We make components for household appliances on our own lines and with our own toolroom, and we want to sell a finished product. It is a robot vacuum and mop with a dock that empties it. The people who need it have hard floors, rugs and pets. They want clean floors daily, without bending down and without breathing the dust when they throw it away. Many have limited strength in their hands.

The robot sweeps, vacuums and wet-wipes in one pass, along skirting boards as well as in the open. It passes under furniture, crosses door sills, returns by itself, charges and has its dust drawn off. The owner refills water, washes the wiping cloth and clears hair from the machine without tools. The dock stands against a wall, on a European mains socket. Children and pets will be near it.

Our lines build modules that can be tested before they are joined. Units that we don't make should be ordinary catalogue types.

| Need | Target or limit |
|---|---|
| Volume | 100,000 a year |
| Robot's body, flexible sweeping parts aside | up to 400 mm across, 90 mm high |
| Dock, cord aside | up to 320 mm wide, 250 mm deep, 380 mm high |
| Robot and dock together | up to 6 kg |
| Running time on a charge | 2 hours |
| Floor speed | at least 0.25 m/s |
| Door sills | 15 mm |
| Robot's suction | 3,000 Pa |
| Dock's suction | 20 kPa |
| Dust held in the robot | at least 250 ml |
| Water held in the robot | at least 200 ml |
| Dust held in the dock | at least 2 litres |
| Dock's supply | 230 V, up to 830 W |
| Safety | IEC 60335-1 and 60335-2-2, double insulated |

**Design reasoning**

### What the numbers ask for

Three load cases size most of the product. The dock's 20 kPa acts on everything round the dust store: on a lid of 232 by 139 mm it is about 600 N. The robot, estimated at 2.3 kg, has to push its brushes and wet cloth over rugs. I allow drag of 0.3 of its weight, which is 7 N. And a wheel can jam at full torque.

### Fitting under 90 mm

The robot is round, with its drive wheels on the diameter, so it turns on the spot in a corner. It finds its way by gyroscope, bumper and infrared sensors. A laser turret maps better, but one 15 mm high would take the 79 mm body to 94 mm. The gyroscope drifts in large rooms, which stays open: a camera that sights fixed points on the ceiling must correct it before release.

Battery, main board, caster and side brushes fill the front half. Dust and water share one cassette at the rear, with the dust in the middle and a water wing on each side. Two separate drawers would need two catches and two trips. The dust chamber is about 110 x 81 x 34 mm below its filter, or 300 ml.

### A dock that keeps its dust shut in

A bagless canister saves buying bags, but tipping it out releases the dust that the owner wants to avoid. I use a bag with a card collar that slides up out of rails. Nothing closes its hole in the model yet, so a type with a shutter must be chosen.

The bag sits above the blower. With a chamber of this plan, a blower pot 111 mm across would make the dock 255 mm deep if it stood behind, or 348 mm wide if it stood beside. Both break the limits. Stacked, the dock is 332 mm high, and its front overhangs the robot's tail by about 34 mm.

The robot docks tail first. Air leaves the bin by a port of 44 x 16 mm, passes a rubber nozzle and a riser 44 x 18 mm inside, and enters the bag by a 34 mm hole. These have 704, 792 and 908 mm². The nozzle is narrower, 40.6 x 14.6 mm inside or 593 mm², so it is a place to look if dirt sticks, as is the gap of about 9 mm under the bin's open flap.

The lid has nine ribs, 11 mm deep. A plain 2.2 mm skin, taken as a strip 139 mm long, would see 60 MPa, above the 40 MPa or so that ABS bears. With ribs it is about 19 MPa. Rib frames stiffen the chamber and hold the bag off its walls, so air passes all round.

### Driving and sill climbing

Each wheel is 66 mm across and driven by a 5 W brushed motor at 5,200 rpm. Three stages of 13 to 51 teeth give 60 to 1, so 86 rpm and 0.30 m/s. Two stages would need a gear of 101 teeth, 61 mm across at module 0.6, whose edge runs within 3 mm of the floor.

The drag asks 3.4 N x 33 mm = 0.11 N m of each wheel, against 0.15 N m rated. A jam gives 0.5 N m, where the driver limits the current. That is 33 N where the last acetal pinion meets the nylon output gear. Over 3.6 mm of shared face it gives about 40 MPa at the tooth roots. Acetal yields near 65 MPa but moist nylon near 45, too close for an estimate, so the current limit must come down or the face widen. The axle runs in two sintered bushes.

The motor lies on the arm's pivot. On the wheel's axis it would reach in to 75 mm from the centre, while the main brush's tunnel ends at 84 mm. The arm is 57.6 mm long and swings 28 degrees, so the wheel drops 27 mm. A spring of about 17.5 N at a 23 mm lever presses the wheel down with 7 N.

The bumper's lower edge stands 17.2 mm up. Below it, a sloping belly and the caster fork's 40 degree cone lead a sill under the robot.

### Brushes, air and water

The main brush runs at about 1,260 rpm through a toothed belt and one gear stage. It needs 0.06 N m, or 8 W of its motor's 12 W. Its frame floats by 6.5 degrees over rugs, and a silicone bellows keeps the air path closed. The driven end has a sealed ball bearing.

Two side brushes turn inward at 163 rpm. Each needs 0.03 N m, about 0.5 W of 1.5 W. Their bristles reach beyond the body to the skirting board. The cloth doesn't: 305 mm wide under a 350 mm body, it leaves about 22 mm unwiped, so its ends must reach further out.

A 30 W fan draws air up through mesh, foam and a pleated filter. Emptying reverses that air, and the dock can draw 20 kPa. The two bars under the filter are therefore 6 mm deep: 3 mm wide and 71 mm long, each carries a strip of 34 mm and sees 24 MPa. Bars 1.2 mm deep would reach 40 MPa at about 1.3 kPa. Whether the pleats bear the pressure too is to be tested with the brush's air inlet blocked. A metering pump of 1 to 4 ml a minute feeds three drips above the cloth; at 2 ml, two hours take 240 ml.

### Pieces for 100,000 a year

Shells, ducts, cases and most gears are injection moulded. That asks for even walls, mostly 1.6 to 2.5 mm, draft of about 0.6 degrees, and 3 degrees where mould halves shut on each other. The dock's housing, shell, base, bag chamber, outlet duct and riser with its cover are flame-retardant ABS, and the blower's pot is flame-retardant polypropylene. The riser needs that grade because mains leads cross above it, which the safety tests must judge. Windows are polycarbonate. Gears are acetal, with nylon for the output gears and brass for the side motors' pinions.

Axles and headed pins are cold headed. Bumper leaves and charging terminals are stamped. The roller's core and blades are sawn from extrusions. Foams, mesh and flat rubber pieces are die cut, and shaped rubber seals are pressed.

Motors, fan, blower, pump, battery, sensors, power supply, bag and bearings are bought. Except for the bearings, matching catalogue types have still to be found.

### Power and leads

Four 18650 cells give 14.4 V x 2.6 Ah = 37 Wh. Sprung brass rollers in the dock meet two terminals on the robot's tail, at 24 V.

Each unit has its own socket on the main board. The outer sensors' leads pass through forks on the wheel housings, and those to the moving arms and brush frame have slack. On the dock's board, the mains sockets are more than 40 mm from the low-voltage ones. The blower's air leaves by its own duct, away from the electrics.

### Building it and getting back in

Wheel arms, side drives, brush unit and cassette are built and tested apart. All but the cassette drop into the chassis from above. Wheel springs hook on through windows in the housings. Then come the board, the cassette from the rear, upper housing, bumper, battery and side brushes.

In the dock, the chamber's flange clamps the shell to the housing with screws driven from below. The base pauses 120 mm short of home while six leads are plugged in.

The owner pulls off side brushes, brush guard and mop plate by hand. Two screws free the battery. Refilling water and washing the cloth still mean bending down, which the buyer must judge.

### Checked against the brief

- **Volume:** not shown yet. Every piece has a series process, but cycle times of moulds and lines have to be worked out.
- **Robot's size:** met, 350 mm across and 79 mm high. The larger battery will widen it, to 400 mm at most.
- **Dock's size:** met, 279 x 224 x 332 mm over toes and cord bushing. The cord needs room behind.
- **Mass:** met, 5.0 kg estimated.
- **Running time:** missed at full suction. The fan's 30 W alone empties the battery in 75 minutes. Two hours need an average below 18.7 W for everything, and at their rug loads brushes and wheels already take 8 + 1 + 2 = 11 W at their shafts. Only a quiet setting on hard floors can come near, which is to be tested. The battery must grow before release: with brushed motors at about 60% efficiency the 11 W become 18 W, and (30 + 18) W x 2 h = 96 Wh without the electronics, the pump and the stronger fan's extra draw, over two and a half times what it holds. Caster, fan and side drives leave no room for that, so the body must widen, within the 50 mm and the 1 kg left under the limits. The charger can stay, since 96 Wh / (14.4 V x 0.83 A) = 8 hours is short enough for daily cleaning.
- **Speed:** met, 0.30 m/s.
- **Sills:** to be tested. The front lets 15 mm under, but the wheels' grip and the low brush guard and mop plate decide. Above 17 mm the bumper trips. At a square 15 mm edge the wheels need a grip of tan 57° = 1.5, more than plain rubber gives, so the tread must hook the edge. If its 1.6 mm grooves don't, they must be deepened.
- **Robot's suction:** missed. The fan is rated at 3,000 Pa, and any loss takes it below the target. The losses have to be measured, and a stronger fan chosen to cover them before release, at some cost in battery.
- **Dock's suction:** to be tested with the chosen 800 W blower.
- **Dust in the robot:** met, 300 ml.
- **Water:** met, about 300 ml gross.
- **Dust in the dock:** met, about 2.3 litres. The bag is sold as 3 litres but can't fill out fully between the frames.
- **Supply:** met. The blower takes 800 W, and charging at 16.7 V x 0.83 A = 14 W leaves room for the power supply's losses and the small units.
- **Safety:** to be tested.

Some weak spots remain. The cassette's button may need about 8 N: 3 N for its spring and 5 N for the catch, which the inlet gasket loads. The gasket is of a soft foam for that reason; one twice as stiff would make it 13 N, a lot for weak hands. The mop plate's two hooks are 1 mm thick at the root and estimated to let go at 9 N each, where 1.35 mm would take 22 N. Together they still hold nine times the weight of the plate and its wet cloth, which is under 0.2 kg. Trials with weak hands must show that both are light enough, while the duct still seals and the plate stays on. The brush guard takes a pull of about 20 N at one end, which is a lot for weak hands too, and the same trials must judge it; if it fails, its latches must be thinned. The caster's clip is inside the robot, so hair on its wheel has to be picked out in place; the caster must be made to pull out by hand. The mop can't lift, so it drags on rugs and wets them. It needs a lift, unless the buyer lets owners take it off first. The changes due before release aren't in the model yet: it still has, for example, the 37 Wh battery in the 350 mm body and the 3,000 Pa fan.

design.py (build123d, millimetres) builds the pieces and their assembly, and ends with product, the parts list, where each made piece names the folder of its shop programs. Its other words: bodies: what moves as one, the first standing still; joins: how the copies of a body hold; joints: a tree, each at 0 in the pose drawn; after: joints that move first; loose: taken away before the rest moves; stops: copies that meet at the end of a range; couples: gears, screws, belts and cables; followers: pushed along until they touch; springs: their two ends; cables: drawn only; order: each copy with the way it comes from, and how far; show: about six seconds of the product at work; slings: cloth or cord fast to two bodies; bends: pressed aside as the other moves; limbs: a latch, tab or flap that bends as part of its piece; yearly: how many are made in a year; spec: the ratings, loads, sizes and flows of such a product; turn: leaves its place by turning; drives: what moves each axis. Part 1 of 5:

FILE: design.py
"""The robot faces -y; its left is +x."""
import math
from functools import cache

from build123d import *


# ---------------------------------------------------------------- mouldings and fastenings
DRAFT = 0.6
SHUT = 3  # lean of an edge along which the halves of a mould shut on each other
WALL = 2.0
THIN = 1.6  # walls of ducts and gear cases
ROOT_R = 0.6  # at the roots of ribs; where walls meet, the radius is half a wall
RUN = 0.2  # play of moulded running fits
GRIP = 0.03  # interference of thin pins and plugs, which are also knurled or shut in at both ends
TIGHT = 0.08  # of knurled axles, and of bushes against a shoulder
KNURL = 0.03  # by which the knurl swells a motor's shaft
LUG_W, FIN_W = 5, 3.3  # a lid's hinge: a lug between two fins
BOSS_D, PILOT, CLEAR = 6.0, 2.3, 3.2  # for 2.9 thread-forming screws
SMALL_BOSS_D, SMALL_PILOT, SMALL_CLEAR = 5.0, 1.75, 2.4  # for 2.2 thread-forming screws
TOWER_BORE = 6.6  # takes a screw's head and the driver
PIN_D = 2.0
THRUST_D, GATE_ROOM = 3.4, 0.6  # a moulded gear bears on a land round its pin; its gate mark runs outside that, with room over it
SIDES = (1, -1)

# ---------------------------------------------------------------- robot: skin
BODY_R, HEIGHT = 175, 79
FLOOR, DECK = 10, 72  # undersides of the chassis and of the upper housing's deck
PLATE_R, PLATE_Z = 160, 77
BELLY_R, BELLY_SLOPE = 140, 0.32
INNER_R = 163  # the wall behind the bumper
SKIRT_Z, SKIRT_R, SHOULDER_R = 20, 174, 172
RIM = [(SHOULDER_R, 72.5), (169, PLATE_Z), (165, PLATE_Z), (163, 76.4), (158, 76.4)]
GAP, GAP_Y, GAP_LEAN = 8, 6, 16  # the gaps at the bumper's ends: width, middle at the top, degrees
CHEEK_Y = -22
BAND_Z = (33, 65)  # the bumper's window
BAND_T, BAND_INSET, BAND_BEVEL = 2.4, 13, 8
BUMPER_Z, BEAD_Z, STRIP_Z, STRIP_R = 20.5, 28.6, 17.2, 167.2
BUMP, BUMP_SPREAD = 4, 35  # the bumper's travel, straight back or so many degrees aside
STRIP_SCREW_R, STRIP_SCREWS = 169.8, (-55, -18, 18, 55)  # angles count from straight ahead
GUIDE_PEGS, GUIDE_D = [(s * x, y) for x, y in ((95, -113), (149, -26)) for s in SIDES], 5
LEDGES, LEDGE_W, LEDGE_R, TONGUE_W, TONGUE_R = (-63, -28, 28, 63), 20, 168.2, 16, 165.5  # the strip's tongues hook under the chassis' ledges
CUSHION_Z, CUSHION_T = (22.5, 27.5), 0.8  # the rubber strip on the bumper's bead
PAD_Y, PAD_L, PAD_W, KEYS_Y, KEY_D = -120, 58, 23.5, (-137, -105.5), 20
SLOT_Z, SLOT_PITCH, SLOT_H, SLOT_Y, OPEN_SLOTS = 27, 5.6, 2.2, (34, 62), (3, 4)
GRILLE_INSET, GRILLE_END, GRILLE_TOP, GRILLE_SLOTS, GRILLE_Z, GRILLE_PITCH = 12, 68, 67, 7, 33, 5
REAR_X, REAR_TOP = 122, 70  # the opening for the cassette
RELEASE_W, RELEASE_R, RELEASE_Z, RELEASE_TRAVEL = 39, 157.7, 64, 2.5
HOUSING_SCREWS, TOWER_Z = [(s * x, y) for x, y in ((92, -78), (153.5, -14), (122, 92)) for s in SIDES], 60

# ---------------------------------------------------------------- robot: wheels
WHEEL_R, WHEEL_W, HUB_R = 33, 18, 29
WHEEL_M, WHEEL_PINION, WHEEL_GEAR, WHEEL_SHIFT = 0.6, 13, 51, 0.3
STAGE = WHEEL_M * (WHEEL_PINION + WHEEL_GEAR) / 2
ARM_L = 3 * STAGE
ARM_X, ARM_W, ARM_R, NOSE_R, COVER_T = 106, 14.8, 18.3, 15.5, 1.8  # ARM_X: the motor's face
GEAR_0, GEAR_W, GEAR_STEP = 2.4, 3.6, 4.0  # first gear plane from the motor's face, face width, plane to plane
WHEEL_AT = 19  # the wheel's inner face from the motor's face
ARM_SCREWS = [(-18, 0), (65, 18), (65, -18)]
TRUNNION_D, TRUNNION_L, STUB_D, LUG_R, DROP = 28.4, 4.5, 8, 24, 28
AXLE_D, AXLE_L, BUSH_D, BUSH_L = 5, 34, 9, 5
HUB_SEAT_D, HUB_SEAT_AT = 4.4, 23.5  # the axle steps down, so that the hub's knurl passes through the bush
WHEEL_MOTOR_D, WHEEL_MOTOR_L, WHEEL_MOTOR_HOLES = 24.4, 30.8, 17
WELL = [(104.5, -81), (125, -81), (125, -42), (145.5, -42), (145.5, 36), (122, 36), (122, 23), (104.5, 23)]
HOOD_TOP, HOOD_EAR = 70, 2.5
HOOD_SCREWS = [(117, -86.5), (151, 16), (112, 28.5)]
SPRING_X, HOOK_Y, HOOK_Z, WHEEL_SPRING = ARM_X + 6, 4, 67.4, (0.9, 7.5)  # wire, outside
ANCHOR, SPRING_WINDOW, LEAD_FORKS = (3.6, 3), (9, -65, 16), [(98.8, -39), (130.7, -66)]  # section of horn and bar; the window's width and ends
SWITCH_X, PLUNGER_OFFSET, PLUNGER_TRAVEL = 112.6, 1.5, 1.5  # the drop switch trips at 0.8 +-0.2 and bottoms at 2.1
CASTER_Y, CASTER_R, CASTER_W, TRAIL, CASTER_WELL_R, CASTER_ROOF, STEM_D = -136, 12, 17, 5, 21.5, 33.2, 4
FORK_Z, FORK_TOP, STEM_TOP, CASTER_AXLE_D, CASTER_AXLE_L = 5.5, 26.5, 45, 3, 22
SKID_R, SKID_Z = (8, CASTER_WELL_R - 0.8), 16.2  # the fork's cone carries the belly's ramp on to the wheel, at 40 degrees

# ---------------------------------------------------------------- robot: side brushes
SIDE_X, SIDE_Y, SIDE_ANGLE = 110, -106, 18
SIDE_HUB_D, SIDE_HUB_Z, TUFT_D, SPIGOT = 20, (8, 14.6), 2.4, 4.2
SIDE_ARM_END, TUFT_DROOP, TUFT_ROOT, TUFT_L = (29, 5.5), 40, 5, 54  # r and z; degrees down, and the lengths in the arm and beyond it
SIDE_M, SIDE_PINION, SIDE_IDLER, SIDE_GEAR, SIDE_SHIFT = 0.5, 10, 68, 45, 0.4
SIDE_ADDENDUM, SIDE_BOSS_Z, NOTCH_Z = 0.8, 22, 11.7
SIDE_IDLER_X = -SIDE_M * (SIDE_PINION + SIDE_GEAR) / 2
SIDE_MOTOR_X = SIDE_IDLER_X - SIDE_M * (SIDE_PINION + SIDE_IDLER) / 2
SIDE_CASE_Z, SIDE_LID_Z, SIDE_GEAR_Z, SIDE_GEAR_W, SIDE_SHAFT_D, DISH_Z = 21, 30, (22.8, 26.4), 3.2, 6, 15
SIDE_SCREWS, SIDE_PIN_Z = [(-27, 20), (-27, -20)], 19.2
MOTOR_HOLES = 16  # side and main brush motors

# ---------------------------------------------------------------- robot: main brush
BRUSH_Y, BRUSH_Z, BRUSH_R, CORE_D, CORE_L, SQUARE = 22, 19, 19.5, 20, 154, 6  # the bristles flex by 0.5 on the floor
TUNNEL_R, TUNNEL_X, FRAME_Z = 21, 82, 7
PIVOT_Y, PIVOT_D, FRAME_ARM_X, SADDLE_X, CAP_SCREW_Y, FLOAT = -30, 4, 66, 73, -39.5, 6.5
THROAT_X, THROAT_Z, THROAT_END, THROAT_BEAD = 44, (26.5, 39.5), 48.5, 2.8  # the bead counts from the throat's bore
LATCH_X, LATCH_W, BRUSH_SPRING_AT, BRUSH_SEAT_Z = 56, 8.4, (-68, 25), 43
BRUSH_PEG_L = 9  # under the deck; the spring bends freely between this peg and the frame's, which swings forward as it rises
BRUSH_M, BRUSH_PINION, BRUSH_GEAR, SMALL_PULLEY, LARGE_PULLEY, BELT_PITCH, BELT_SPAN = 0.6, 13, 38, 14, 36, 2, 34.3
IDLER_ANGLE, MOTOR_ANGLE = 125, 165
DRIVE_X, DRIVE_RIM, BELT_X, BELT_W = -84, -97.7, -94.2, 4
DRIVE_SCREWS, DRIVE_LID_SCREW = [(-4, BRUSH_Z), (48, BRUSH_Z)], (-20, 57.5)
DRIVE_BEARING, BEARING_BOSS_D = (12, 18, 4), 21.6  # 6701: bore, outside, width

FAN, FAN_OUT, FAN_R, FAN_Z, FAN_EAR_R, FAN_EARS = (20, -37), (62, -24), 32, (30, 50.6), 39, (150, 215, -25)
DUCT_Z, DUCT_TOP, DUCT_X, DUCT_END, INLET_EAR, EXHAUST_EAR, EXHAUST_Z = 52, 68, 54, 62.4, (-22, -38), (135, 73), 40
EXHAUST = [(50, -36), (74, -36), (82, 14), (104, 34), (112, 41), (161, 41), (153, 66), (118, 66), (110, 58.5), (88, 58.5), (60, 28), (50, -14)]
BAY_X, BAY_Y, BAY_WALL = 104.3, 62.5, 2.9
BIN_X, BIN_Y, BIN_Z, TANK_TOP, DUST_X, DUST_Z, FILTER_Z = 101, (64, 150), 12.2, 62, 55, 16.5, 51
FILTER_TOP, TAPE_W, TAPE_T, TAPE_GAP = 61.6, 4, 1.5, 1.1  # foam tape seals the filter's frame and the lid
OUTLET_X, PORT_X, PORT_Z = 48, 22, (19, 35)
FASCIA_R, FASCIA_Z, CHUTE_X, CHUTE_Z, SHELF_Z = 173.3, 14, 29.5, (16, 43), 56
FASCIA_RIB_X, FASCIA_RIB_T, FASCIA_RIB_Z = 96, 1.4, (16, 60)  # a rib behind each terminal stands on the tank
RUNNER_Y, RUNNER_PLAY = 166, 0.15  # the end of the slots for the release's runners, and their play each way
CATCH_H, CATCH_RAMP, HEEL_X, HEEL_T = 1.5, 30, 5, 1.2  # the release's catch: its overlap, its lead-in in degrees, its heels
FLAP_AT, FLAP_PIN, FLAP_OPEN = (151.5, 39.5), 2.4, 60
LID_HINGE, LID_LUGS, BIN_LID_OPEN = (60.5, 66.6), (72, 124), 166
FILL_AT, FILL_D, PUMP_AT, PUMP_H, CONTACT_X = (82, 98), 16, (-78, 112), 36, -85
SPOUT, NIPPLE_D, NIPPLE_TOP = (6, -12.5, 19), 3.1, 17  # the spout's tip from the pump's foot; the hose, 2.5 x 4, bends at R14
BRIDGE_X, BRIDGE_Z, BRIDGE_H, VENT_AT, VENT_D = 60.5, 58.6, 4.8, (78, 128), 3  # an air way joins the tops of the tank's wings, and a membrane vents both
LEAD_COVER, LEAD_COVER_TOP = [(-94.5, 71.1), (-72, 71.1), (-64, 120), (-64, 146), (-70, 146), (-94.5, 127)], 68
INLET_FLAP, INLET_FLAP_Z, INLET_FLAP_OPEN = (98, 27, 0.5), (22, 44), 60  # its lower edge, and where it bends
DRIP_Y, DRIPS, DRIP_PEGS, MOP_PEGS, MOP_HOOK_X = 84, (-72, 0, 72), (-77, 77), [(-90, 96), (90, 96)], 42
MOP_Y, MOP_R, MOP_Z, CLOTH_T = 70, 171, 3.2, 4  # the floor presses the cloth against the plate
TERMINAL_ANGLE, TERMINAL_SPAN, TERMINAL_Z, TERMINAL_T, TERMINAL_FOLD, TERMINAL_BEND = 33, 18, (31, 41), 0.4, 3, 0.6

# ---------------------------------------------------------------- robot: electrics
BATTERY_Y, BATTERY_X, BATTERY_H, DOOR_SCREW_X, DOOR_SEAT = -92.3, 36, 37, 42, 12.5  # four 18650 cells, two by two
BOARD = [(-78, -74), (-78, -112), (-40, -144), (40, -144), (78, -112), (78, -74)]
BOARD_Z, BOARD_T, BOARD_SCREWS, SWITCH_H = 58, 1.6, [(s * x, y) for x, y in ((53, -88), (30, -126)) for s in SIDES], 5
CLIFF_R, CLIFFS, CLIFF_SIZE, CLIFF_TAB, CLIFF_Z = 152, (-66, -17.5, 17.5, 66), (22, 8), 15.5, 24
EYES, OPTOS, SENSOR_Z, SENSOR_W = (-70, 0, 70), (-13, 13), 44, 12
LEAVES, LEAF_Y, LEAF_Z, LEAF_T, LEAF_ROOT, LEAF_WING, LEAF_SET, LEAF_BEND = (-29, 29), -164.2, (47, 55), 0.2, 12, 30.5, 4, 1
LEAF_FOOT_Z, LEAF_FOOT_W, LEAF_FOOT_L, LEAF_SCREW_R = 57.5, 9, 15.6, 152
RECEIVER_AT, RECEIVER_Z, SPEAKER_AT = (113.5, 108), 34, (-149, 57, 40)

# ---------------------------------------------------------------- dock, about its own middle
DOCK_Y, DOCK_X, DOCK_DEPTH, DOCK_H = 239, 139.4, 100.4, 332  # half width and half depth at the floor
DOCK_CORNER, DOCK_FLAT, DOCK_WALL = 69.4, 25, 2.3
BASE_Z, STEP_Z, FOOT_TOP, BULKHEAD, SEAM_Z, SHELL_TOP = 1, 22, 43, 98, 148, 325
OVERHANG_SLOPE, FOOT_SLOPE, NEST_R, TOE_R, TIP_R = 4.5, 0.8, 178, 11, 5.4
WINDOW_FRONT, WINDOW_CORNER, WINDOW_DISH, WINDOW_END_R = -53, 24, 7, 4
WINDOW_GATE = (DOCK_X - WINDOW_CORNER - 0.5, WINDOW_FRONT + 1.5)  # on its lower edge
LAMP_Z, RECESS_W, RECESS_H, RECESS_DEPTH = 112, 56, 10, 8
HINGE_AT, HINGE_X, HINGE_R, HINGE_STEP, LID_OPEN = (92.5, 326.6), 30, 2.5, 320.5, 100
MAGNETS, MAGNET_D, MAGNET_T, MAGNET_GAP = [(s * 45, -89.2) for s in SIDES], 6, 3, 0.3  # hold the lid on its gasket
CHAMBER_X, CHAMBER_Y, CHAMBER_R, CHAMBER_Z, BAG_PORT_Z, BAG_PORT_D = 116, (-79, 60), 40, 205, 290, 34
CHAMBER_WALL, FLANGE_TOP, COLLAR_Y, BAG_TOP, LID_RIB = 2.5, 327.7, (52.1, 55.1), 318, 11  # wall and ribs bear 20 kPa
CHAMBER_RIBS, RIB_T, RIB_DRAFT, RIB_DEPTH, RIB_TOP = (11, 33, 53, 73), 1, 0.5, 7, 317  # x of the frames that stiffen the chamber and keep the bag off its walls
FILTER_W, FILTER_LIFT, FILTER_T, GRID_H = 90, 2.5, 4, 3.5  # the motor filter lies on ribs, under a grid
BAG_SWITCH_X, BAG_SOCKET, PRESSURE_AT = 22.5, (4.4, 4.4, 4), (66, 6)  # the socket: from the switch's middle, wide, high
CHAMBER_SCREWS, POT_Z = [(s * x, y) for x, y in ((88, -10), (72, 42)) for s in SIDES], 195
BLOWER_Y, BLOWER_D, BLOWER_Z, BLOWER_MOTOR_D, POT_R, POT_FLOOR, POT_EAR_R, POT_EAR_T, POT_EARS = 4, 100, (96, 163, 200), 70, 55.5, 84, 61, 3.5, (-90, 30, 150)
POT_WAIST, POT_FOOT_R, OUTLET_CUP_D, BLOWER_LEAD_WAY = 42.5, 41.6, 85.6, 130
RISER_X, RISER_Y, RISER_Z, RISER_EAR = 22, (-58, 62.15, 86), (17, 39, 315), 30
BASE_SCREWS_LOW, BASE_SCREWS_HIGH = [(s * x, y) for x, y in ((126, -72), (48, -46)) for s in SIDES], [(s * 100, 56) for s in SIDES]
BASE_TOWERS = (30, 86)
ROLLER_X, ROLLER_D, ROLLER_Z, ROLLER_PIN, CONTACT_TRAVEL, CARRIER_Z = 104, 12, (30.2, 41), 3, 1.5, 22  # travel each way from where the robot presses them
ROLLER_BORE, ROLLER_CHAMFER = ROLLER_PIN + 0.1, 0.5
ROLLER_Y = math.sqrt((FASCIA_R + TERMINAL_T + ROLLER_D / 2) ** 2 - ROLLER_X**2) - DOCK_Y
SUPPLY_AT, SUPPLY_HOLES, DOCK_BOARD_AT, DOCK_BOARD, DOCK_BOARD_Z = (-80, 8), (69.9, 44.5), (82, 6), (84, 60), 13
BEACON_X, BEACON_Y, BEACON_Z = 31, -13.5, 43  # the beacon bridges the riser, on the docking axis
IONISER_AT, EMITTER_X, EMITTER_D = (79.5, -50), -16.5, 6  # its screw, and from there its emitter, which stands between two frames under the bag
CORD_AT, CORD_HOLE = (-52, 24), (15.9, 14)  # the cord's inner plug passes through the hole
OUTLET_DUCT_X, OUTLET_DUCT_Z, OUTLET_EARS, LEAD_HOLE = (27, 87), (56, 92), [(-52, 4), (94, 30)], (106, 4)  # leads the blower's air past the electrics
VENTS, VENT_W, VENT_Z = [32 + 5.5 * k for k in range(10)], 3.4, (61.5, 86.5)
PADS = [(s * x, y) for x, y in ((124, -92), (78, 74)) for s in SIDES]


# ================================================================ sketches and features
def sin(degrees):
    return math.sin(math.radians(degrees))


def cos(degrees):
    return math.cos(math.radians(degrees))


def tan(degrees):
    return math.tan(math.radians(degrees))


def polar(r, degrees, about=(0, 0)):
    return about[0] + r * cos(degrees), about[1] + r * sin(degrees)


def ahead(r, degrees):
    """A place on the robot by its angle from straight ahead."""
    return polar(r, degrees - 90)


def face_of(edges):
    face = Face(Wire(edges))
    return face if face.normal_at().Z > 0 else -face


def poly(points, r=0):
    face = face_of(Wire.make_polygon(points).edges())
    return face.fillet_2d(r, face.vertices()) if r else face


def rect(x0, x1, y0, y1, r=0):
    return poly([(x0, y0), (x1, y0), (x1, y1), (x0, y1)], r)


def centred(x, y, w, h, r=0):
    return rect(x - w / 2, x + w / 2, y - h / 2, y + h / 2, r)


def disc(x, y, d):
    return Pos(x, y) * Face(Wire.make_circle(d / 2))


def hull(circles, grow=0):
    """The outline stretched round circles (x, y, r), which are listed anticlockwise."""
    circles = [(x, y, r + grow) for x, y, r in circles]
    pairs = list(zip(circles, circles[1:] + circles[:1]))
    ways = [math.degrees(math.atan2(b[1] - a[1], b[0] - a[0]) - math.acos((a[2] - b[2]) / math.dist(a[:2], b[:2]))) for a, b in pairs]
    edges = []
    for (a, b), before, way in zip(pairs, ways[-1:] + ways, ways):
        sweep = (way - before) % 360
        edges.append(Edge.make_three_point_arc(*(polar(a[2], before + sweep * k / 2, a) for k in range(3))))
        edges.append(Edge.make_line(polar(a[2], way, a), polar(b[2], way, b)))
    return face_of(edges)


def slot(a, b, d):
    return hull([(*a, d / 2), (*b, d / 2)])


def trace(start, steps):
    """An outline from start: a point draws a line, a pair of points an arc through the first to the second."""
    edges, here = [], start
    for step in steps:
        curved = isinstance(step[0], tuple)
        edges.append(Edge.make_three_point_arc(here, *step) if curved else Edge.make_line(here, step))
        here = step[1] if curved else step
    return face_of(edges + ([Edge.make_line(here, start)] if math.dist(here, start) > 1e-6 else []))


def strip(start, heading, steps, t):
    """The edge view of a bent strip about its middle line: a number is a straight, (radius, degrees) a bend to the left."""
    here, sides = start, ([], [])
    first = [polar(k * t / 2, heading + 90, here) for k in SIDES]
    for step in steps:
        if isinstance(step, tuple):
            r, turn = math.copysign(step[0], step[1]), step[1]
            centre = polar(r, heading + 90, here)
            for side, k in zip(sides, SIDES):
                side.append([polar(r - k * t / 2, heading - 90 + turn * f, centre) for f in (0, 0.5, 1)])
            heading += turn
            here = polar(r, heading - 90, centre)
        else:
            end = polar(step, heading, here)
            for side, k in zip(sides, SIDES):
                side.append([polar(k * t / 2, heading + 90, p) for p in (here, end)])
            here = end
    runs = sides[0] + sides[1] + [first, [sides[0][-1][-1], sides[1][-1][-1]]]
    return face_of([Edge.make_line(*p) if len(p) == 2 else Edge.make_three_point_arc(*p) for p in runs])


def grown(face, by):
    return face_of(face.outer_wire().offset_2d(by, kind=Kind.INTERSECTION).edges())


def prism(face, a, b, along="Z", draft=DRAFT):
    """A sketch drawn at a and extruded to b, narrowing by the draft. Sketches lie in x y (along Z), y z (X) or x z (Y)."""
    plane, a, b = {"Z": (Plane.XY, a, b), "X": (Plane.YZ, a, b), "Y": (Plane.XZ, -a, -b)}[along]
    solid = Solid.extrude(face.faces()[0], (0, 0, b - a))
    if draft:
        walls = [f for f in solid.faces() if abs(f.normal_at().Z) < 0.5]
        solid = solid.draft(walls, Plane.XY, math.copysign(1, b - a) * draft)
    return plane.offset(a).location * solid


def block(face, a, b, along="Z"):
    return prism(face, a, b, along, 0)


def rod(u, v, d, a, b, along="Z"):
    return block(disc(u, v, d), a, b, along)


def post(u, v, d, root, tip, along="Z"):
    """A drafted boss or core pin, d across at its tip."""
    return prism(disc(u, v, d), tip, root, along, -DRAFT)


def split_prism(face, parting, a, b, along="Z"):
    """Drafted both ways from the mould's parting."""
    return prism(face, parting, a, along) + prism(face, parting, b, along)


def turned(points, corners=(), radius=0):
    """A section of (r, z) revolved about z, with a radius at some of its corners; its seam lies at the rear."""
    section = poly(points)
    if corners:
        section = section.fillet_2d(radius, [section.vertices().sort_by_distance(corner)[0] for corner in corners])
    return Rot(0, 0, 90) * Solid.revolve(Plane.XZ * section, 360, Axis.Z)


def ring(d0, d1, a, b):
    return turned([(d0 / 2, a), (d1 / 2, a), (d1 / 2, b), (d0 / 2, b)])


def bore(d, mouth, floor, lead):
    """A straight seat behind a tapered lead-in."""
    return turned([(0, mouth), (d / 2 + 0.25, mouth), (d / 2, mouth + math.copysign(lead, floor - mouth)), (d / 2, floor), (0, floor)])


def groove(d0, d1, mouth, floor):
    """A ring-shaped pocket with draft."""
    lean = abs(floor - mouth) * tan(1)
    return turned([(d0 / 2, mouth), (d1 / 2, mouth), (d1 / 2 - lean, floor), (d0 / 2 + lean, floor)])


def turn(degrees, shape):
    return Rot(0, 0, degrees) * shape


def flat(items):
    return [s for item in items for s in (flat(item) if isinstance(item, (list, tuple)) else item.solids())]


def join(*solids):
    add(flat(solids))


def cut(*solids):
    add(flat(solids), mode=Mode.SUBTRACT)


def keep(solid):
    add(solid, mode=Mode.INTERSECT)


def inside_corners(shape):
    """The edges at which two faces meet in a sharp hollow."""
    first, corners = {}, ShapeList()
    for face in shape.faces():
        for edge in face.edges():
            middle = edge.position_at(0.5)
            if edge in first and face.normal_at(middle).cross(edge.tangent_at(0.5)).dot(first[edge].normal_at(middle)) > 0.5:
                corners.append(edge)
            first[edge] = face
    return corners


def round_inside(piece, r, where=lambda edge: True):
    fillet(inside_corners(piece.part).filter_by(where), r)


def rounded(core, r, end=-1):
    """A core with the rim of its top face rounded, or of its bottom face if end is 0."""
    return core.fillet(r, core.faces().sort_by(Axis.Z)[end].edges())


def at_height(z):
    return lambda edge: all(abs(edge.position_at(k).Z - z) < 0.01 for k in (0, 0.5, 1))


def pilot(u, v, mouth, floor, d=PILOT, along="Z"):
    """The cored hole for a thread-forming screw, d across at 4 from its mouth."""
    return prism(disc(u, v, d + 8 * tan(DRAFT)), mouth, floor, along)


def tower(x, y, root, top):
    """A tall boss that is cored from below."""
    return post(x, y, TOWER_BORE + 3, root, top)


def tower_room(x, y, root, top):
    """The way of a screw that goes up through a tower."""
    return [post(x, y, TOWER_BORE, root - 1, top - WALL), rod(x, y, CLEAR, top - WALL - 1, top + 1)]


def pillar(x, y, root, top):
    """A tall boss that takes a screw from above: a short boss on a cored tower."""
    return [post(x, y, BOSS_D, top - 11, top), post(x, y, 7.4, root, top - 10)]


def pillar_room(x, y, root, top):
    return [post(x, y, 4.2, root - 1, top - 12), pilot(x, y, top, top - 13)]


def gear(module, teeth, shift, addendum=1.0):
    """Involute teeth of 20 degrees, the first on +x, thinned by 0.07 modules for backlash."""
    pitch = module * teeth / 2
    base, root, tip = pitch * cos(20), pitch - module * (1.25 - shift), pitch + module * (addendum + shift)
    involute = lambda a: math.tan(a) - a
    half = lambda r: math.degrees((math.pi / 2 + 2 * shift * tan(20) - 0.07) / teeth + involute(math.radians(20)) - involute(math.acos(min(base / r, 1))))
    low = base if base > root + 0.08 else root
    mid, steps = low + 0.5 * (tip - low), []
    for k in range(teeth):
        at = lambda r, way: polar(r, 360 * k / teeth + way * half(r))
        steps += [at(root, -1)] * (k > 0) + [at(low, -1)] * (low > root) + [(at(mid, -1), at(tip, -1)), at(tip, 1), (at(mid, 1), at(low, 1))] + [at(root, 1)] * (low > root)
    return trace(polar(root, -half(root)), steps)


def meshed(driver_turn, driver_teeth, teeth, way):
    """The turn at which a gear meshes with its driver; way is the direction from the driver to it."""
    return way + 180 + 180 / teeth - (driver_turn - way) * driver_teeth / teeth


def pulley_r(teeth):
    return teeth * BELT_PITCH / (2 * math.pi) - 0.25


def pulley(teeth):
    """Grooves for a GT2 belt."""
    r, steps = pulley_r(teeth), []
    half = math.degrees(0.58 / r)
    for k in range(teeth):
        a = 360 * k / teeth
        steps += [(polar(r - 0.7, a), polar(r, a + half)), (polar(r, a + 180 / teeth), polar(r, a + 360 / teeth - half))]
    return trace(polar(r, -half), steps)


def make_coil(outside, wire, length):
    with BuildPart() as coil:
        join(ring(outside - 2 * wire, outside, 0, length))
    return coil.part


# ================================================================ standard parts
@cache
def make_screw(d, length, head_d, head_h, point):
    with BuildPart() as screw:
        join(turned([(0, -length), (d / 2 - point * 0.5, -length), (d / 2, point - length), (d / 2, 0), (head_d / 2, 0), (head_d / 2, head_h * 0.55), (head_d / 3, head_h), (0, head_h)]))
        cut([turn(a, block(centred(0, 0, head_d / 2, d / 5), head_h / 2, head_h)) for a in (0, 90)])
    return screw.part


def make_tapping(length=9.5):
    return make_screw(2.9, length, 5.5, 2.4, 2.3)


def make_small_tapping(length=6.5):
    return make_screw(2.2, length, 4.2, 1.8, 1.75)


def make_machine_screw(d):
    return make_screw(d, 5, {3: 5.6, 2.5: 5}[d], {3: 2.4, 2.5: 2.1}[d], 0.3)


@cache
def make_dowel(d, length):
    with BuildPart() as dowel:
        Cylinder(d / 2, length, align=(Align.CENTER, Align.CENTER, Align.MIN))
        chamfer(dowel.edges().filter_by(GeomType.CIRCLE), 0.2)
    return dowel.part


def pin_profile(d, length, head_d, head_h):
    """A headed pin; z = 0 under its head."""
    return [(0, -length), (d / 2 - 0.3, -length), (d / 2, 0.3 - length), (d / 2, 0), (head_d / 2, 0), (head_d / 2, head_h - 0.3), (head_d / 2 - 0.3, head_h), (0, head_h)]


HINGE_PIN_L = LUG_W + 2 * (FIN_W + RUN)
HINGE_PIN_PROFILE = pin_profile(PIN_D, HINGE_PIN_L, 3.4, 0.8)


def make_hinge_pin():
    with BuildPart() as pin:  # knurled under its head
        join(turned(HINGE_PIN_PROFILE))
    return pin.part


def fins(middle):
    """From where to where the two fins of a hinge reach along its pin."""
    return [(middle + k * (LUG_W / 2 + RUN), middle + k * HINGE_PIN_L / 2) for k in SIDES]


def make_grommet(hole, bore, panel, flange_d, flange_t):
    top = panel + 2 * flange_t
    with BuildPart() as grommet:
        join(ring(bore, flange_d, 0, top))
        cut(ring(hole, flange_d + 1, flange_t, top - flange_t))
    return grommet.part


@cache
def make_bush(bore, outside, length):
    with BuildPart() as bush:
        join(ring(bore + 0.04, outside, 0, length))
        chamfer(bush.edges().filter_by(GeomType.CIRCLE).group_by(SortBy.RADIUS)[-1], 0.3)
    return bush.part


def make_bearing_ring(outer):
    bore_d, outside, wide = DRIVE_BEARING
    with BuildPart() as race:
        join(ring(bore_d + 1.9, outside, 0, wide) if outer else ring(bore_d, bore_d + 1.8, 0, wide))
    return race.part


def make_e_clip():
    with BuildPart() as clip:
        join(ring(3.2, 7.3, 0, 0.6))
        cut(block(poly([(0, 1.3), (0, -1.3), (4, -1.6), (4, 1.6)]), 0, 1))
    return clip.part


def make_motor_can(d, length, shaft, boss_d, holes, thread):
    """A brushed motor: its face lies on z = 0, the can at -z, the screw holes along y."""
    with BuildPart() as can:
        join(rod(0, 0, d, -length, 0))
        fillet(can.edges().filter_by(GeomType.CIRCLE), 0.8)
        join(rod(0, 0, boss_d, 0, 1.5), [block(centred(0, s * d / 3, 2.5, 0.5), -length, -length - 3) for s in SIDES])
        cut(rod(0, 0, shaft + 0.06, -length, 2), [rod(0, s * holes / 2, thread, -3.5, 0) for s in SIDES])
        cut(rod(0, 0, d - 6, -length + 3, -4.5))
    return can.part


def make_armature(d, length, shaft, front, tail=0):
    with BuildPart() as armature:
        join(rod(0, 0, shaft, -length - tail, front), rod(0, 0, d - 7, -length + 3.1, -4.6), rod(0, 0, shaft + KNURL, front - 3.2, front))
        if tail:
            join(rod(0, 0, 12, -length - tail, -length - tail + 2))  # the encoder's magnet disc
    return armature.part


# ================================================================ robot: shells
def gap_y(z):
    return GAP_Y - (PLATE_Z - z) * tan(GAP_LEAN)


def forward_of(offset):
    """All that lies ahead of the leaning plane of the bumper's end gaps, shifted by offset."""
    return block(poly([(gap_y(0) + offset, 0), (gap_y(95) + offset, 95), (-320, 95), (-320, 0)]), -320, 320, "X")


def flank(inset=0):
    """The robot's side, a cone of two degrees, as a solid."""
    slope = (SKIRT_R - SHOULDER_R) / (RIM[0][1] - SKIRT_Z)
    return turned([(0, 0), (SKIRT_R + slope * SKIRT_Z - inset, 0), (SKIRT_R - slope * (95 - SKIRT_Z) - inset, 95), (0, 95)])


def belly_z(r):
    return FLOOR + (r - BELLY_R) * BELLY_SLOPE


def sided(points, s):
    return [(s * x, y) for x, y in points]


def side_frame(s):
    return Pos(s * SIDE_X, SIDE_Y) * Rot(0, 0, 90 - 90 * s)


def fan_ears():
    return [polar(FAN_EAR_R, a, FAN) for a in FAN_EARS]


def pivot_seats(s):
    """The round seats of a wheel arm's two trunnions, half in the chassis and half in the wheel housing."""
    return [rod(-ARM_L, WHEEL_R, d + RUN, s * a, s * b, "X") for d, a, b in ((TRUNNION_D, 101, ARM_X), (STUB_D, 123, 129))]


def dirt_inlet():
    return prism(centred(0, sum(THROAT_Z) / 2, 99.4, 24.4, 5), 230, BAY_Y - 5, "Y", 0)


def battery_room():
    return rect(-BATTERY_X, BATTERY_X, BATTERY_Y - 19.6, BATTERY_Y + 19.6, 4)


def door_room():
    return rect(-DOOR_SCREW_X - 5, DOOR_SCREW_X + 5, BATTERY_Y - 20.6, BATTERY_Y + 20.6, 4)


def cassette_bay():
    return rounded(prism(rect(-BAY_X, BAY_X, BAY_Y, 200, WALL / 2), FLOOR + WALL, DECK, draft=-DRAFT), ROOT_R, 0)


def bay_end():
    """All that lies ahead of the leaning ends of the bay's rails."""
    return prism(rect(-180, 180, 0, 127.5), 24, 0, draft=SHUT)


BATTERY_ROOF = FLOOR + WALL + BATTERY_H + 0.4
PILLARS = [(*p, FLOOR, BOARD_Z) for p in BOARD_SCREWS] + [(*p, FLOOR, DUCT_TOP - WALL) for p in (INLET_EAR, EXHAUST_EAR)]
PILLARS += [(*ahead(LEAF_SCREW_R, a), FLOOR, LEAF_FOOT_Z) for a in LEAVES]


def tongue_rooms():
    """Under each ledge a tongue of the bumper's strip has room for the whole stroke."""
    return [turn(a, prism(centred(0, BUMP + RUN - TONGUE_R - 6, TONGUE_W + 2 * BUMP + 1, 12), BUMPER_Z + RUN, FLOOR, draft=-1)) for a in LEDGES]


def chassis_wells():
    """What opens into the chassis from below: dishes, wheel wells, battery bay, caster well and the cores of the tall bosses."""
    wells = [side_frame(s) * turned([(0, FLOOR - 1), (32.4, FLOOR - 1), (18, DISH_Z), (0, DISH_Z)]) for s in SIDES]
    wells += [prism(poly(sided(WELL, s), 2), WHEEL_R, FLOOR - 1, draft=-DRAFT) for s in SIDES]
    wells += [rounded(prism(battery_room(), FLOOR, BATTERY_ROOF), WALL / 2), block(door_room(), 0, FLOOR + WALL)]
    wells += [post(s * DOOR_SCREW_X, BATTERY_Y, 9.3, FLOOR, DOOR_SEAT + WALL) for s in SIDES]
    wells += [rounded(prism(disc(0, CASTER_Y, 2 * CASTER_WELL_R), FLOOR, CASTER_ROOF), WALL / 2), post(0, CASTER_Y, STEM_D + 0.1, CASTER_ROOF - 1, STEM_TOP)]
    return wells + tongue_rooms() + flat([pillar_room(*p) for p in PILLARS] + [tower_room(*p, FLOOR, TOWER_Z) for p in HOUSING_SCREWS])


def make_chassis():
    top, rear_r = FLOOR + WALL, 170.6
    bosses = [(*p, WHEEL_R) for s in SIDES for p in sided(HOOD_SCREWS, s)]
    bosses += [(s * (SIDE_X + x), SIDE_Y + y, SIDE_BOSS_Z) for s in SIDES for x, y in SIDE_SCREWS]
    bosses += [(*p, FAN_Z[0] - 2.5) for p in fan_ears()] + [(s * SADDLE_X, CAP_SCREW_Y, BRUSH_Z) for s in SIDES]
    bosses += [(*tuple((Rot(0, 0, a) * Pos(CLIFF_TAB, -CLIFF_R)).position)[:2], CLIFF_Z) for a in CLIFFS]
    bosses += [(s * RECEIVER_AT[0], RECEIVER_AT[1], RECEIVER_Z) for s in SIDES]
    with BuildPart() as chassis:
        # floor, cassette bay, wheel wells and battery bay
        join(turned([(0, FLOOR), (rear_r, FLOOR), (rear_r, belly_z(rear_r) + 2.1), (BELLY_R - 0.3, top), (0, top)]))
        join(prism(rect(-BAY_X - BAY_WALL, BAY_X + BAY_WALL, BAY_Y - BAY_WALL, 128), FLOOR, DECK - 0.2))
        join([prism(grown(poly(sided(WELL, s), 2), WALL), WHEEL_R, FLOOR, draft=-DRAFT) for s in SIDES])
        join(prism(grown(battery_room(), WALL), FLOOR, BATTERY_ROOF + WALL), prism(grown(door_room(), WALL), FLOOR, top + WALL))
        round_inside(chassis, WALL / 2 - 0.1)
        cut(cassette_bay())
        # the wall behind the bumper
        cut(block(rect(-180, 180, -180, -4), 0, 30) - rod(0, 0, 2 * INNER_R - 2, 0, 30))
        wall = turned([(INNER_R - 2.6, 17), (INNER_R - 1.2, 17), (INNER_R, 18.3), (INNER_R - 0.55, DECK), (INNER_R - WALL, DECK)])
        join(wall - prism(rect(-180, 180, CHEEK_Y - 1, 180), DECK, FLOOR, draft=SHUT))
        round_inside(chassis, WALL / 2, lambda edge: edge.length > INNER_R and edge.center().Z > 18)
        ledge_top = BUMPER_Z + RUN + WALL
        join([turn(a, block(rect(-LEDGE_W / 2, LEDGE_W / 2, -LEDGE_R, 2 - INNER_R), BUMPER_Z + RUN, ledge_top)) for a in LEDGES])
        join([turn(a, prism(centred(0, 3 - INNER_R, TONGUE_W + 2 * BUMP + 5, 1.8), ledge_top, belly_z(INNER_R) - 2, draft=-DRAFT)) for a in LEDGES])
        # caster well, and the dishes over the side brushes
        join(prism(disc(0, CASTER_Y, 2 * (CASTER_WELL_R + WALL)), FLOOR, CASTER_ROOF + WALL), post(0, CASTER_Y, 8, CASTER_ROOF, STEM_TOP))
        join(prism(rect(-10.5, 10.5, CASTER_Y + 18, BATTERY_Y - 20), FLOOR, CASTER_ROOF + 1.5, draft=1))
        dish = turned([(0, FLOOR), (31, FLOOR), (31, top - 0.3), (18.5, DISH_Z + WALL), (0, DISH_Z + WALL)])
        join([(side_frame(s) * dish) & rod(0, 0, 2 * INNER_R - 4, 0, 30) for s in SIDES])
        # bosses, saddles of the brush frame, and the speaker's wall
        join([post(x, y, BOSS_D, FLOOR, z) for x, y, z in bosses], [post(s * DOOR_SCREW_X, BATTERY_Y, d, top, DOOR_SEAT + z) for s in SIDES for d, z in ((12.6, 4), (BOSS_D, 12))])
        join([prism(slot(p, polar(6, 90 + s * a, p), 4.6), WHEEL_R, FLOOR, draft=-1) for s in SIDES for p, a in zip(sided(HOOD_SCREWS, s), (0, 90, 180))])
        join([prism(rect(s * 146, s * 151, HOUSING_SCREWS[2][1] - 2, HOUSING_SCREWS[2][1] + 2), FLOOR, WHEEL_R - 1, draft=1) for s in SIDES])
        join([prism(centred(s * 76.5, -79, 1.2, 6), BOARD_Z, FLOOR, draft=-DRAFT) for s in SIDES])  # back the board's outer sockets
        join([pillar(*p) for p in PILLARS], [tower(*p, FLOOR, TOWER_Z) for p in HOUSING_SCREWS])
        join([prism(rect(s * (SADDLE_X - 3.4), s * (SADDLE_X - 0.4), CAP_SCREW_Y, PIVOT_Y + 5), FLOOR, BRUSH_Z) for s in SIDES])
        join(prism(rect(SPEAKER_AT[0], SPEAKER_AT[0] - 2.4, SPEAKER_AT[1] - 16, SPEAKER_AT[1] + 16), SPEAKER_AT[2] + 12, FLOOR, draft=-DRAFT))
        round_inside(chassis, ROOT_R, lambda edge: edge.is_closed and edge.center().Z < 20)
        # the underside, and what opens into it
        cut(turned([(BELLY_R, FLOOR), (180, belly_z(180)), (180, 0), (BELLY_R, 0)]) - (prism(rect(-BAY_X - 2.4, BAY_X + 2.4, BAY_Y, 140), 24, 0) & bay_end()))
        cut(block(rect(-BIN_X - 0.5, BIN_X + 0.5, BAY_Y + 0.2, 180), 0, 30), block(rect(-101.5, 91, -8, 56, 3), 0, 13))
        cut(chassis_wells())
        cut(block(centred(26, BATTERY_Y + 11, 14, 10, 2), BATTERY_ROOF - 1, BATTERY_ROOF + 3))  # the battery's lead
        cut([rod(s * SIDE_X, SIDE_Y, 10.4, FLOOR, 20) for s in SIDES])
        cut([turn(a, block(centred(0, -CLIFF_R, CLIFF_SIZE[0] + 0.4, CLIFF_SIZE[1] + 0.4, 2), FLOOR, 22)) for a in CLIFFS])
        cut([pilot(x, y, z, FLOOR - 1 if z <= BRUSH_Z else max(belly_z(math.hypot(x, y)), FLOOR) + 1.7) for x, y, z in bosses])
        cut([pilot(s * DOOR_SCREW_X, BATTERY_Y, DOOR_SEAT + WALL, DOOR_SEAT + 13) for s in SIDES])
        # seats and notches that open upward
        cut([pivot_seats(s) for s in SIDES], [rod(PIVOT_Y, BRUSH_Z, PIVOT_D + RUN, s * 68, s * 76, "X") for s in SIDES])
        notch = lambda w, z: prism(centred(0, -INNER_R, w, 10), z, DECK + 1, draft=-1)
        cut([turn(a, notch(SENSOR_W + 0.3, SENSOR_Z)) for a in EYES + OPTOS], [turn(a, notch(LEAF_FOOT_W + 2, LEAF_Z[1])) for a in LEAVES])
        cut([turn(s * 44.5, notch(44, SIDE_CASE_Z - 0.3)) for s in SIDES])  # room for the side drives
        cut(prism(rect(-DUCT_X - 0.3, DUCT_X + 0.3, 55, 66), DUCT_Z, DECK, draft=-DRAFT), prism(centred(CONTACT_X, 61, 18.2, 10), TANK_TOP, DECK, draft=-DRAFT))
        cut(prism(centred(*SPEAKER_AT[:2], 10, 18), SPEAKER_AT[2] - 8, DECK, draft=-DRAFT), dirt_inlet())
        join([block(rect(s * 70, s * 90, BAY_Y - 1, BIN_Y[0] - 0.1), FLOOR, top + 1) for s in SIDES])  # the cassette's stops
    return chassis.part


def speaker_slots():
    """Seven slots in the right flank, of which two are open."""
    bars = [block(slot((SLOT_Y[0] - 1.5 * (6 - k), SLOT_Z + k * SLOT_PITCH), (SLOT_Y[1], SLOT_Z + k * SLOT_PITCH), SLOT_H), -220, -156, "X") for k in range(7)]
    return [bar if k in OPEN_SLOTS else bar - flank(0.7) for k, bar in enumerate(bars)]


def grille_outline(grow=0):
    z0, z1 = SKIRT_Z - 1, GRILLE_TOP + grow
    end = lambda z: GRILLE_END + grow + ((SKIRT_Z + GRILLE_TOP) / 2 - z) * tan(SHUT)  # the rear edge leans
    return poly([(gap_y(z0) + GRILLE_INSET - grow, z0), (gap_y(z1) + GRILLE_INSET - grow, z1), (end(z1), z1), (end(z0), z0)])


def rear_opening(play):
    half = REAR_X + play + (REAR_TOP - FASCIA_Z) / 2 * tan(SHUT)  # its sides lean
    return prism(rect(-half, half, 100, 185), FASCIA_Z, REAR_TOP, draft=SHUT)


def pad_outline(grow=0):
    reach = (PAD_L - PAD_W) / 2
    return slot((0, PAD_Y - reach), (0, PAD_Y + reach), PAD_W + 2 * grow)


def release_notch():
    return block(rect(-RELEASE_W / 2 - 0.4, RELEASE_W / 2 + 0.4, 140, 180), 66, 80) - rod(0, 0, 2 * RELEASE_R - 0.8, 60, 80)

def housing_rooms():
    """The upper housing's inside, and its openings for the bumper, the cassette and the exhaust grille."""
    under_rim = [(SHOULDER_R - WALL, 71.9), (167.9, 74.8), (160.2, 74.4)]
    rear = turned([(0, SKIRT_Z - 1), (SKIRT_R - WALL, SKIRT_Z - 1), *under_rim, (160, DECK), (0, DECK)], under_rim, 1.5)
    rear = (rear - forward_of(GAP / 2 + WALL)).solid()
    rear = rear.fillet(WALL / 2, [edge for edge in rear.edges() if abs(edge.center().X) > 159 and edge.center().Y < 12 and edge.center().Z > SKIRT_Z])
    cheeks = turned([(0, SKIRT_Z - 1), (INNER_R - 1, SKIRT_Z - 1), (INNER_R - WALL, DECK), (0, DECK)])
    front = prism(rect(-168, 168, -168, CHEEK_Y - 0.3), DECK, SKIRT_Z - 1, draft=-SHUT)
    grille = block(grille_outline(), 150, 190, "X") & prism(rect(140, 180, -30, 90), SKIRT_Z - 1, DECK, draft=SHUT)
    return [rear, cheeks, front, rear_opening(0.3), grille]


def make_upper_housing():
    top = DECK + WALL
    with BuildPart() as housing:
        rim_foot = (RIM[-1][0] - 0.1, top)
        join(turned([(0, SKIRT_Z), (SKIRT_R, SKIRT_Z), *RIM, rim_foot, (0, top)], [rim_foot], 1.5) - forward_of(GAP / 2))
        join(turned([(0, SKIRT_Z), (INNER_R + 1, SKIRT_Z), (INNER_R, top), (0, top)]))
        for room in housing_rooms():
            cut(room)
        cut(speaker_slots(), release_notch())
        # ribs that carry the top plate, the bed of the button pad, and the bumper's guide pegs
        ribs = [ring(2 * r - 1.5, 2 * r + 1.5, top - 1, PLATE_Z) for r in (42, 80, 131)] + [rod(0, 0, 4, top - 1, PLATE_Z)]
        join([rib - block(pad_outline(4), top - 1, PLATE_Z) for rib in ribs], [rod(*p, GUIDE_D, top - 1, PLATE_Z) for p in GUIDE_PEGS])
        round_inside(housing, WALL / 2, lambda edge: edge.length > (20 if at_height(DECK)(edge) else 50))
        join(block(pad_outline(1.8) - pad_outline(0.7), top - 1, 75.1), block(rect(-15, 15, 154.7, 156.6), top - 1, PLATE_Z - RUN))  # the second backs the release's catch
        # screw bosses, ribs that hold cassette and ducts down, and the peg of the brush frame's spring
        join([post(*p, BOSS_D, DECK, TOWER_Z) for p in HOUSING_SCREWS], post(*BRUSH_SPRING_AT, 3.6, DECK, DECK - BRUSH_PEG_L))
        join([prism(centred(s * 97, 100, 1.5, 44), DECK, TANK_TOP + RUN) for s in SIDES])
        join([block(centred(x, y, 16, 1.5), DECK, DUCT_TOP + THIN) for x, y in ((FAN[0], FAN[1]), (-30, 50), (30, 50), (63, -20))])
        round_inside(housing, ROOT_R, lambda edge: at_height(DECK)(edge) and edge.length > 15)
        cut([pilot(*p, TOWER_Z, DECK) for p in HOUSING_SCREWS], [rod(0, y, 8, DECK - 1, top + 1) for y in KEYS_Y])
        cut([rod(*p, 2.2, DECK - 1, PLATE_Z - 1.5) for p in GUIDE_PEGS], block(rect(-8.5, 8.5, 150.5, 154.7), DECK - 1, top + 1))  # the release's catch
    return housing.part


def make_top_plate():
    with BuildPart() as plate:
        with BuildSketch(Plane.XY.offset(PLATE_Z)):
            Circle(PLATE_R)
        extrude(amount=HEIGHT - PLATE_Z)
        fillet(plate.edges().sort_by(Axis.Z)[-1], 1.3)
        cut(block(pad_outline(0.15), PLATE_Z, HEIGHT), release_notch())
        cut(rod(0, 0, 6, PLATE_Z, PLATE_Z + GATE_ROOM))  # clears the upper housing's gate mark
    return plate.part


def make_button_pad():
    with BuildPart() as pad:
        join(block(pad_outline(2), 74.6, PLATE_Z), block(pad_outline(), PLATE_Z, HEIGHT))
        fillet(pad.edges().group_by(Axis.Z)[-1], 0.5)
        cut(block(pad_outline(-1.5), 74, 77.4), [Pos(0, y) * ring(KEY_D - 0.8, KEY_D, HEIGHT - 0.25, HEIGHT) for y in KEYS_Y])
        join([post(0, y, 4.6, 77.4, BOARD_Z + BOARD_T + SWITCH_H + 0.2) for y in KEYS_Y])
    return pad.part


def band_opening():
    flare = lambda r: (r - SHOULDER_R) * tan(BAND_BEVEL)
    section = [(164, BAND_Z[0] - flare(164)), (300, BAND_Z[0] - flare(300)), (300, BAND_Z[1] + flare(300)), (164, BAND_Z[1] + flare(164))]
    return turned(section) & forward_of(-GAP / 2 - BAND_INSET)


def make_bumper():
    lip = DECK + WALL + RUN
    outside = [(BODY_R, BUMPER_Z), (BODY_R - 0.2, BEAD_Z - 0.8), (BODY_R - 0.6, BEAD_Z), (173.6, 30.5), *RIM]
    inside = [(RIM[-1][0], lip), (167.9, lip - 0.15), (SHOULDER_R - WALL, 71.9), (171.6, 29.6), (172.7, 27.4), (172.9, BUMPER_Z)]
    with BuildPart() as bumper:
        join(turned(outside + inside) & forward_of(-GAP / 2))
        join([prism(disc(*ahead(STRIP_SCREW_R, a), SMALL_BOSS_D), 36, BUMPER_Z) for a in STRIP_SCREWS])
        join([turn(a, prism(rect(-1.9, 1.9, -173.3, -STRIP_SCREW_R), 30.3, BUMPER_Z)) for a in STRIP_SCREWS])
        tabs = [block(rect(x - math.copysign(7.5, x), x + math.copysign(12, x), y - 26, y + 6), lip, PLATE_Z - RUN) for x, y in GUIDE_PEGS]
        join([tab & rod(0, 0, 2 * PLATE_R - 1, lip, PLATE_Z) for tab in tabs])
        cut(band_opening(), [pilot(*ahead(STRIP_SCREW_R, a), BUMPER_Z, 31, SMALL_PILOT) for a in STRIP_SCREWS])
        # fan-shaped windows centre it on the pegs, and turn a push from the side into a stroke backward
        fan = lambda x, y: [(x, y - 0.1, 0)] + [(*polar(BUMP - 0.1, k * BUMP_SPREAD - 90, (x, y)), 0) for k in (-1, 0, 1)]
        cut([block(hull(fan(*p), GUIDE_D / 2 + 0.15), lip, PLATE_Z) for p in GUIDE_PEGS])
    return bumper.part


def make_bumper_window():
    with BuildPart() as window:
        join(flank() - flank(BAND_T))
        # two vanes that break the beams of the bump sensors
        join([prism(rect(x - 0.9, x + 0.9, y - 8.5, y - 1.3), 66, 54) & flank(1) for x, y in (ahead(INNER_R + 1, a) for a in OPTOS)])
        keep(band_opening())
    return window.part


def make_bumper_strip():
    with BuildPart() as under:
        join(turned([(STRIP_R, BUMPER_Z), (173.8, BUMPER_Z), (173.4, 18.6), (171.5, STRIP_Z), (STRIP_R + 0.1, STRIP_Z)]) & forward_of(-GAP / 2))
        join([turn(a, block(rect(-TONGUE_W / 2, TONGUE_W / 2, -STRIP_R - 1, -TONGUE_R, 1), STRIP_Z + 0.9, BUMPER_Z)) for a in LEDGES])
        cut([rod(*ahead(STRIP_SCREW_R - 1, a), 7, STRIP_Z, BUMPER_Z - 1.5) for a in STRIP_SCREWS])
        cut([rod(*ahead(STRIP_SCREW_R, a), SMALL_CLEAR, STRIP_Z, BUMPER_Z) for a in STRIP_SCREWS])
    return under.part


def make_bumper_cushion():
    low, high = CUSHION_Z
    bead = lambda z: BODY_R - 0.2 * (z - BUMPER_Z) / (BEAD_Z - 0.8 - BUMPER_Z)
    with BuildPart() as cushion:
        join(turned([(bead(low), low), (bead(low) + CUSHION_T, low + 0.6), (bead(high) + CUSHION_T, high - 0.6), (bead(high), high)]))
        keep(forward_of(-GAP / 2 - BAND_INSET))
    return cushion.part


def make_bumper_leaf():
    bend = LEAF_BEND + LEAF_T / 2
    half = [LEAF_ROOT / 2, (bend, -LEAF_SET), LEAF_WING]
    with BuildPart() as leaf:
        wing = block(strip((0, LEAF_Y), 0, half, LEAF_T), *LEAF_Z)
        join(wing, wing.mirror(Plane.YZ))
        foot = [LEAF_FOOT_Z - LEAF_BEND - LEAF_Z[1], (bend, -90), LEAF_FOOT_L]
        join(block(strip((LEAF_Y, LEAF_Z[1]), 90, foot, LEAF_T), -LEAF_FOOT_W / 2, LEAF_FOOT_W / 2, "X"))
        cut(rod(0, -LEAF_SCREW_R, CLEAR, LEAF_Z[1], DECK))
    return leaf.part


def make_exhaust_grille():
    with BuildPart() as grille:
        join(block(grille_outline(-0.1), 150, 180, "X") & (flank() - flank(WALL)))
        flange = block((grille_outline(2.5) - grille_outline(-2)) & rect(20, GRILLE_END + 2, 24, 70), 150, 180, "X")
        join(flange & (flank(WALL) - flank(WALL + 1.2)))
        cut(block(rect(-40, 90, 0, SKIRT_Z), 150, 180, "X"))
        heights = [GRILLE_Z + k * GRILLE_PITCH for k in range(GRILLE_SLOTS)]
        cut([prism(slot((gap_y(z) + GRILLE_INSET + 6, z), (GRILLE_END - 5, z), 3), 177, 154, "X") for z in heights])
    return grille.part


def make_battery_door():
    with BuildPart() as door:
        join(block(rect(-DOOR_SCREW_X - 4.8, DOOR_SCREW_X + 4.8, BATTERY_Y - 20.4, BATTERY_Y + 20.4, 3.8), FLOOR, FLOOR + WALL))
        join([block(centred(x, BATTERY_Y, 1.2, 4), FLOOR + 1, FLOOR + 4.5) for x in (-20, 0, 20)])  # keys between the cells
        join([rod(s * DOOR_SCREW_X, BATTERY_Y, 9, FLOOR + 1, DOOR_SEAT + WALL) for s in SIDES])  # sink the screws' heads
        cut([rod(s * DOOR_SCREW_X, BATTERY_Y, d, FLOOR, z) for s in SIDES for d, z in ((6.2, DOOR_SEAT), (CLEAR, DOOR_SEAT + WALL))])
    return door.part


# ================================================================ robot: wheel modules
# An arm's own frame: z outward along the pivot from the motor's face, x toward the axle.
ARM_CIRCLES = [(0, 0, NOSE_R), (STAGE, 0, ARM_R), (ARM_L, 0, ARM_R), (STAGE, 0, ARM_R)]


def arm_frame(s):
    return Plane((s * ARM_X, -ARM_L, WHEEL_R), x_dir=(0, 1, 0), z_dir=(s, 0, 0)).location


def arm_ear(p):
    return slot(p, (p[0] * 0.96, p[1] * 0.88), SMALL_BOSS_D)


def make_arm_case(s):
    with BuildPart() as case:
        join(prism(hull(ARM_CIRCLES), ARM_W, 0), [prism(arm_ear(p), ARM_W, 0) for p in ARM_SCREWS])
        join(prism(disc(0, 0, TRUNNION_D), 0, -TRUNNION_L), prism(disc(0, 0, TRUNNION_D + 2.2), 0, -1.3, draft=2))
        # the spring's horn: a gusset, a notch for the eye, and a barb over it
        (neck, thick), middle = ANCHOR, SPRING_X - ARM_X
        horn = [(-7, 12), (-neck / 2 - 1.2, LUG_R - 2.2), (-neck / 2, LUG_R - 0.5), (-neck / 2, LUG_R + 0.5), (-neck / 2 - 1.1, LUG_R + 1), (-neck / 2 - 1.1, LUG_R + 2), (neck / 2, LUG_R + 2), (neck / 2, LUG_R - 4.5), (7, 12)]
        join(block(poly([(x, s * y) for x, y in horn]), middle - thick / 2, middle + thick / 2), split_prism(rect(-7.2, 7.2, s * 12, s * 16.6), middle + thick / 2, 0, ARM_W))
        cut(rounded(prism(hull(ARM_CIRCLES, -THIN), ARM_W, WALL), THIN / 2, 0), prism(disc(0, 0, WHEEL_MOTOR_D + 0.7), -TRUNNION_L, 0))
        join(rod(STAGE, 0, 5.4, WALL, GEAR_0 - 0.15), post(2 * STAGE, 0, 5.4, WALL, GEAR_0 + GEAR_STEP - 0.15), post(ARM_L, 0, 12.5, WALL, BUSH_L))
        join([prism(disc(k * STAGE, 0, d), 0, -1, draft=3) for k, d in ((1, 4.6), (2, 4.6), (3, 12))])  # close the seats of the gear pins and the bush
        cut([rod(k * STAGE, 0, PIN_D - GRIP, 0.3, ARM_W) for k in (1, 2)], Pos(ARM_L, 0) * bore(BUSH_D - TIGHT, BUSH_L, 0, 2.1), rod(ARM_L, 0, 6.5, -1, 0))
        cut(rod(0, 0, 6.5, 0, WALL), [rod(0, k * WHEEL_MOTOR_HOLES / 2, CLEAR, 0, WALL) for k in SIDES])
        cut([pilot(*p, ARM_W, THIN, SMALL_PILOT) for p in ARM_SCREWS])
    return case.part


def make_left_arm_case():
    return make_arm_case(1)


def make_right_arm_case():
    return make_arm_case(-1)


def make_arm_cover():
    outer = ARM_W + COVER_T
    with BuildPart() as cover:
        join(block(hull(ARM_CIRCLES), ARM_W, outer), [block(arm_ear(p), ARM_W, outer) for p in ARM_SCREWS])
        first = GEAR_0 + GEAR_STEP + GEAR_W + 0.15
        join(post(STAGE, 0, 5.4, ARM_W, first + GATE_ROOM), rod(STAGE, 0, THRUST_D, first, ARM_W), rod(2 * STAGE, 0, THRUST_D, first + GEAR_STEP, ARM_W))
        join(post(ARM_L, 0, 12.5, outer, ARM_W + BUSH_L), rod(0, 0, STUB_D + 3, outer, 18.7), prism(disc(0, 0, STUB_D + 0.04), outer, 22))
        join([prism(disc(k * STAGE, 0, 4.6), outer, outer + 1.1, draft=3) for k in (1, 2)])  # close the gear pins' seats
        cut([rod(k * STAGE, 0, PIN_D + 0.04, 0, outer - 0.1) for k in (1, 2)], Pos(ARM_L, 0) * bore(BUSH_D - TIGHT, ARM_W + BUSH_L, ARM_W, 0.8), post(0, 0, 4.4, ARM_W, 20.4))
        cut([rod(*p, SMALL_CLEAR, ARM_W, outer) for p in ARM_SCREWS], rod(ARM_L, 0, 14.4, ARM_W, ARM_W + GATE_ROOM - RUN))
    return cover.part


def make_wheel_pinion():
    with BuildPart() as pinion:
        extrude(gear(WHEEL_M, WHEEL_PINION, WHEEL_SHIFT, 0.9), amount=GEAR_W + 0.2)
        Hole((PIN_D + KNURL - TIGHT) / 2)
    return pinion.part
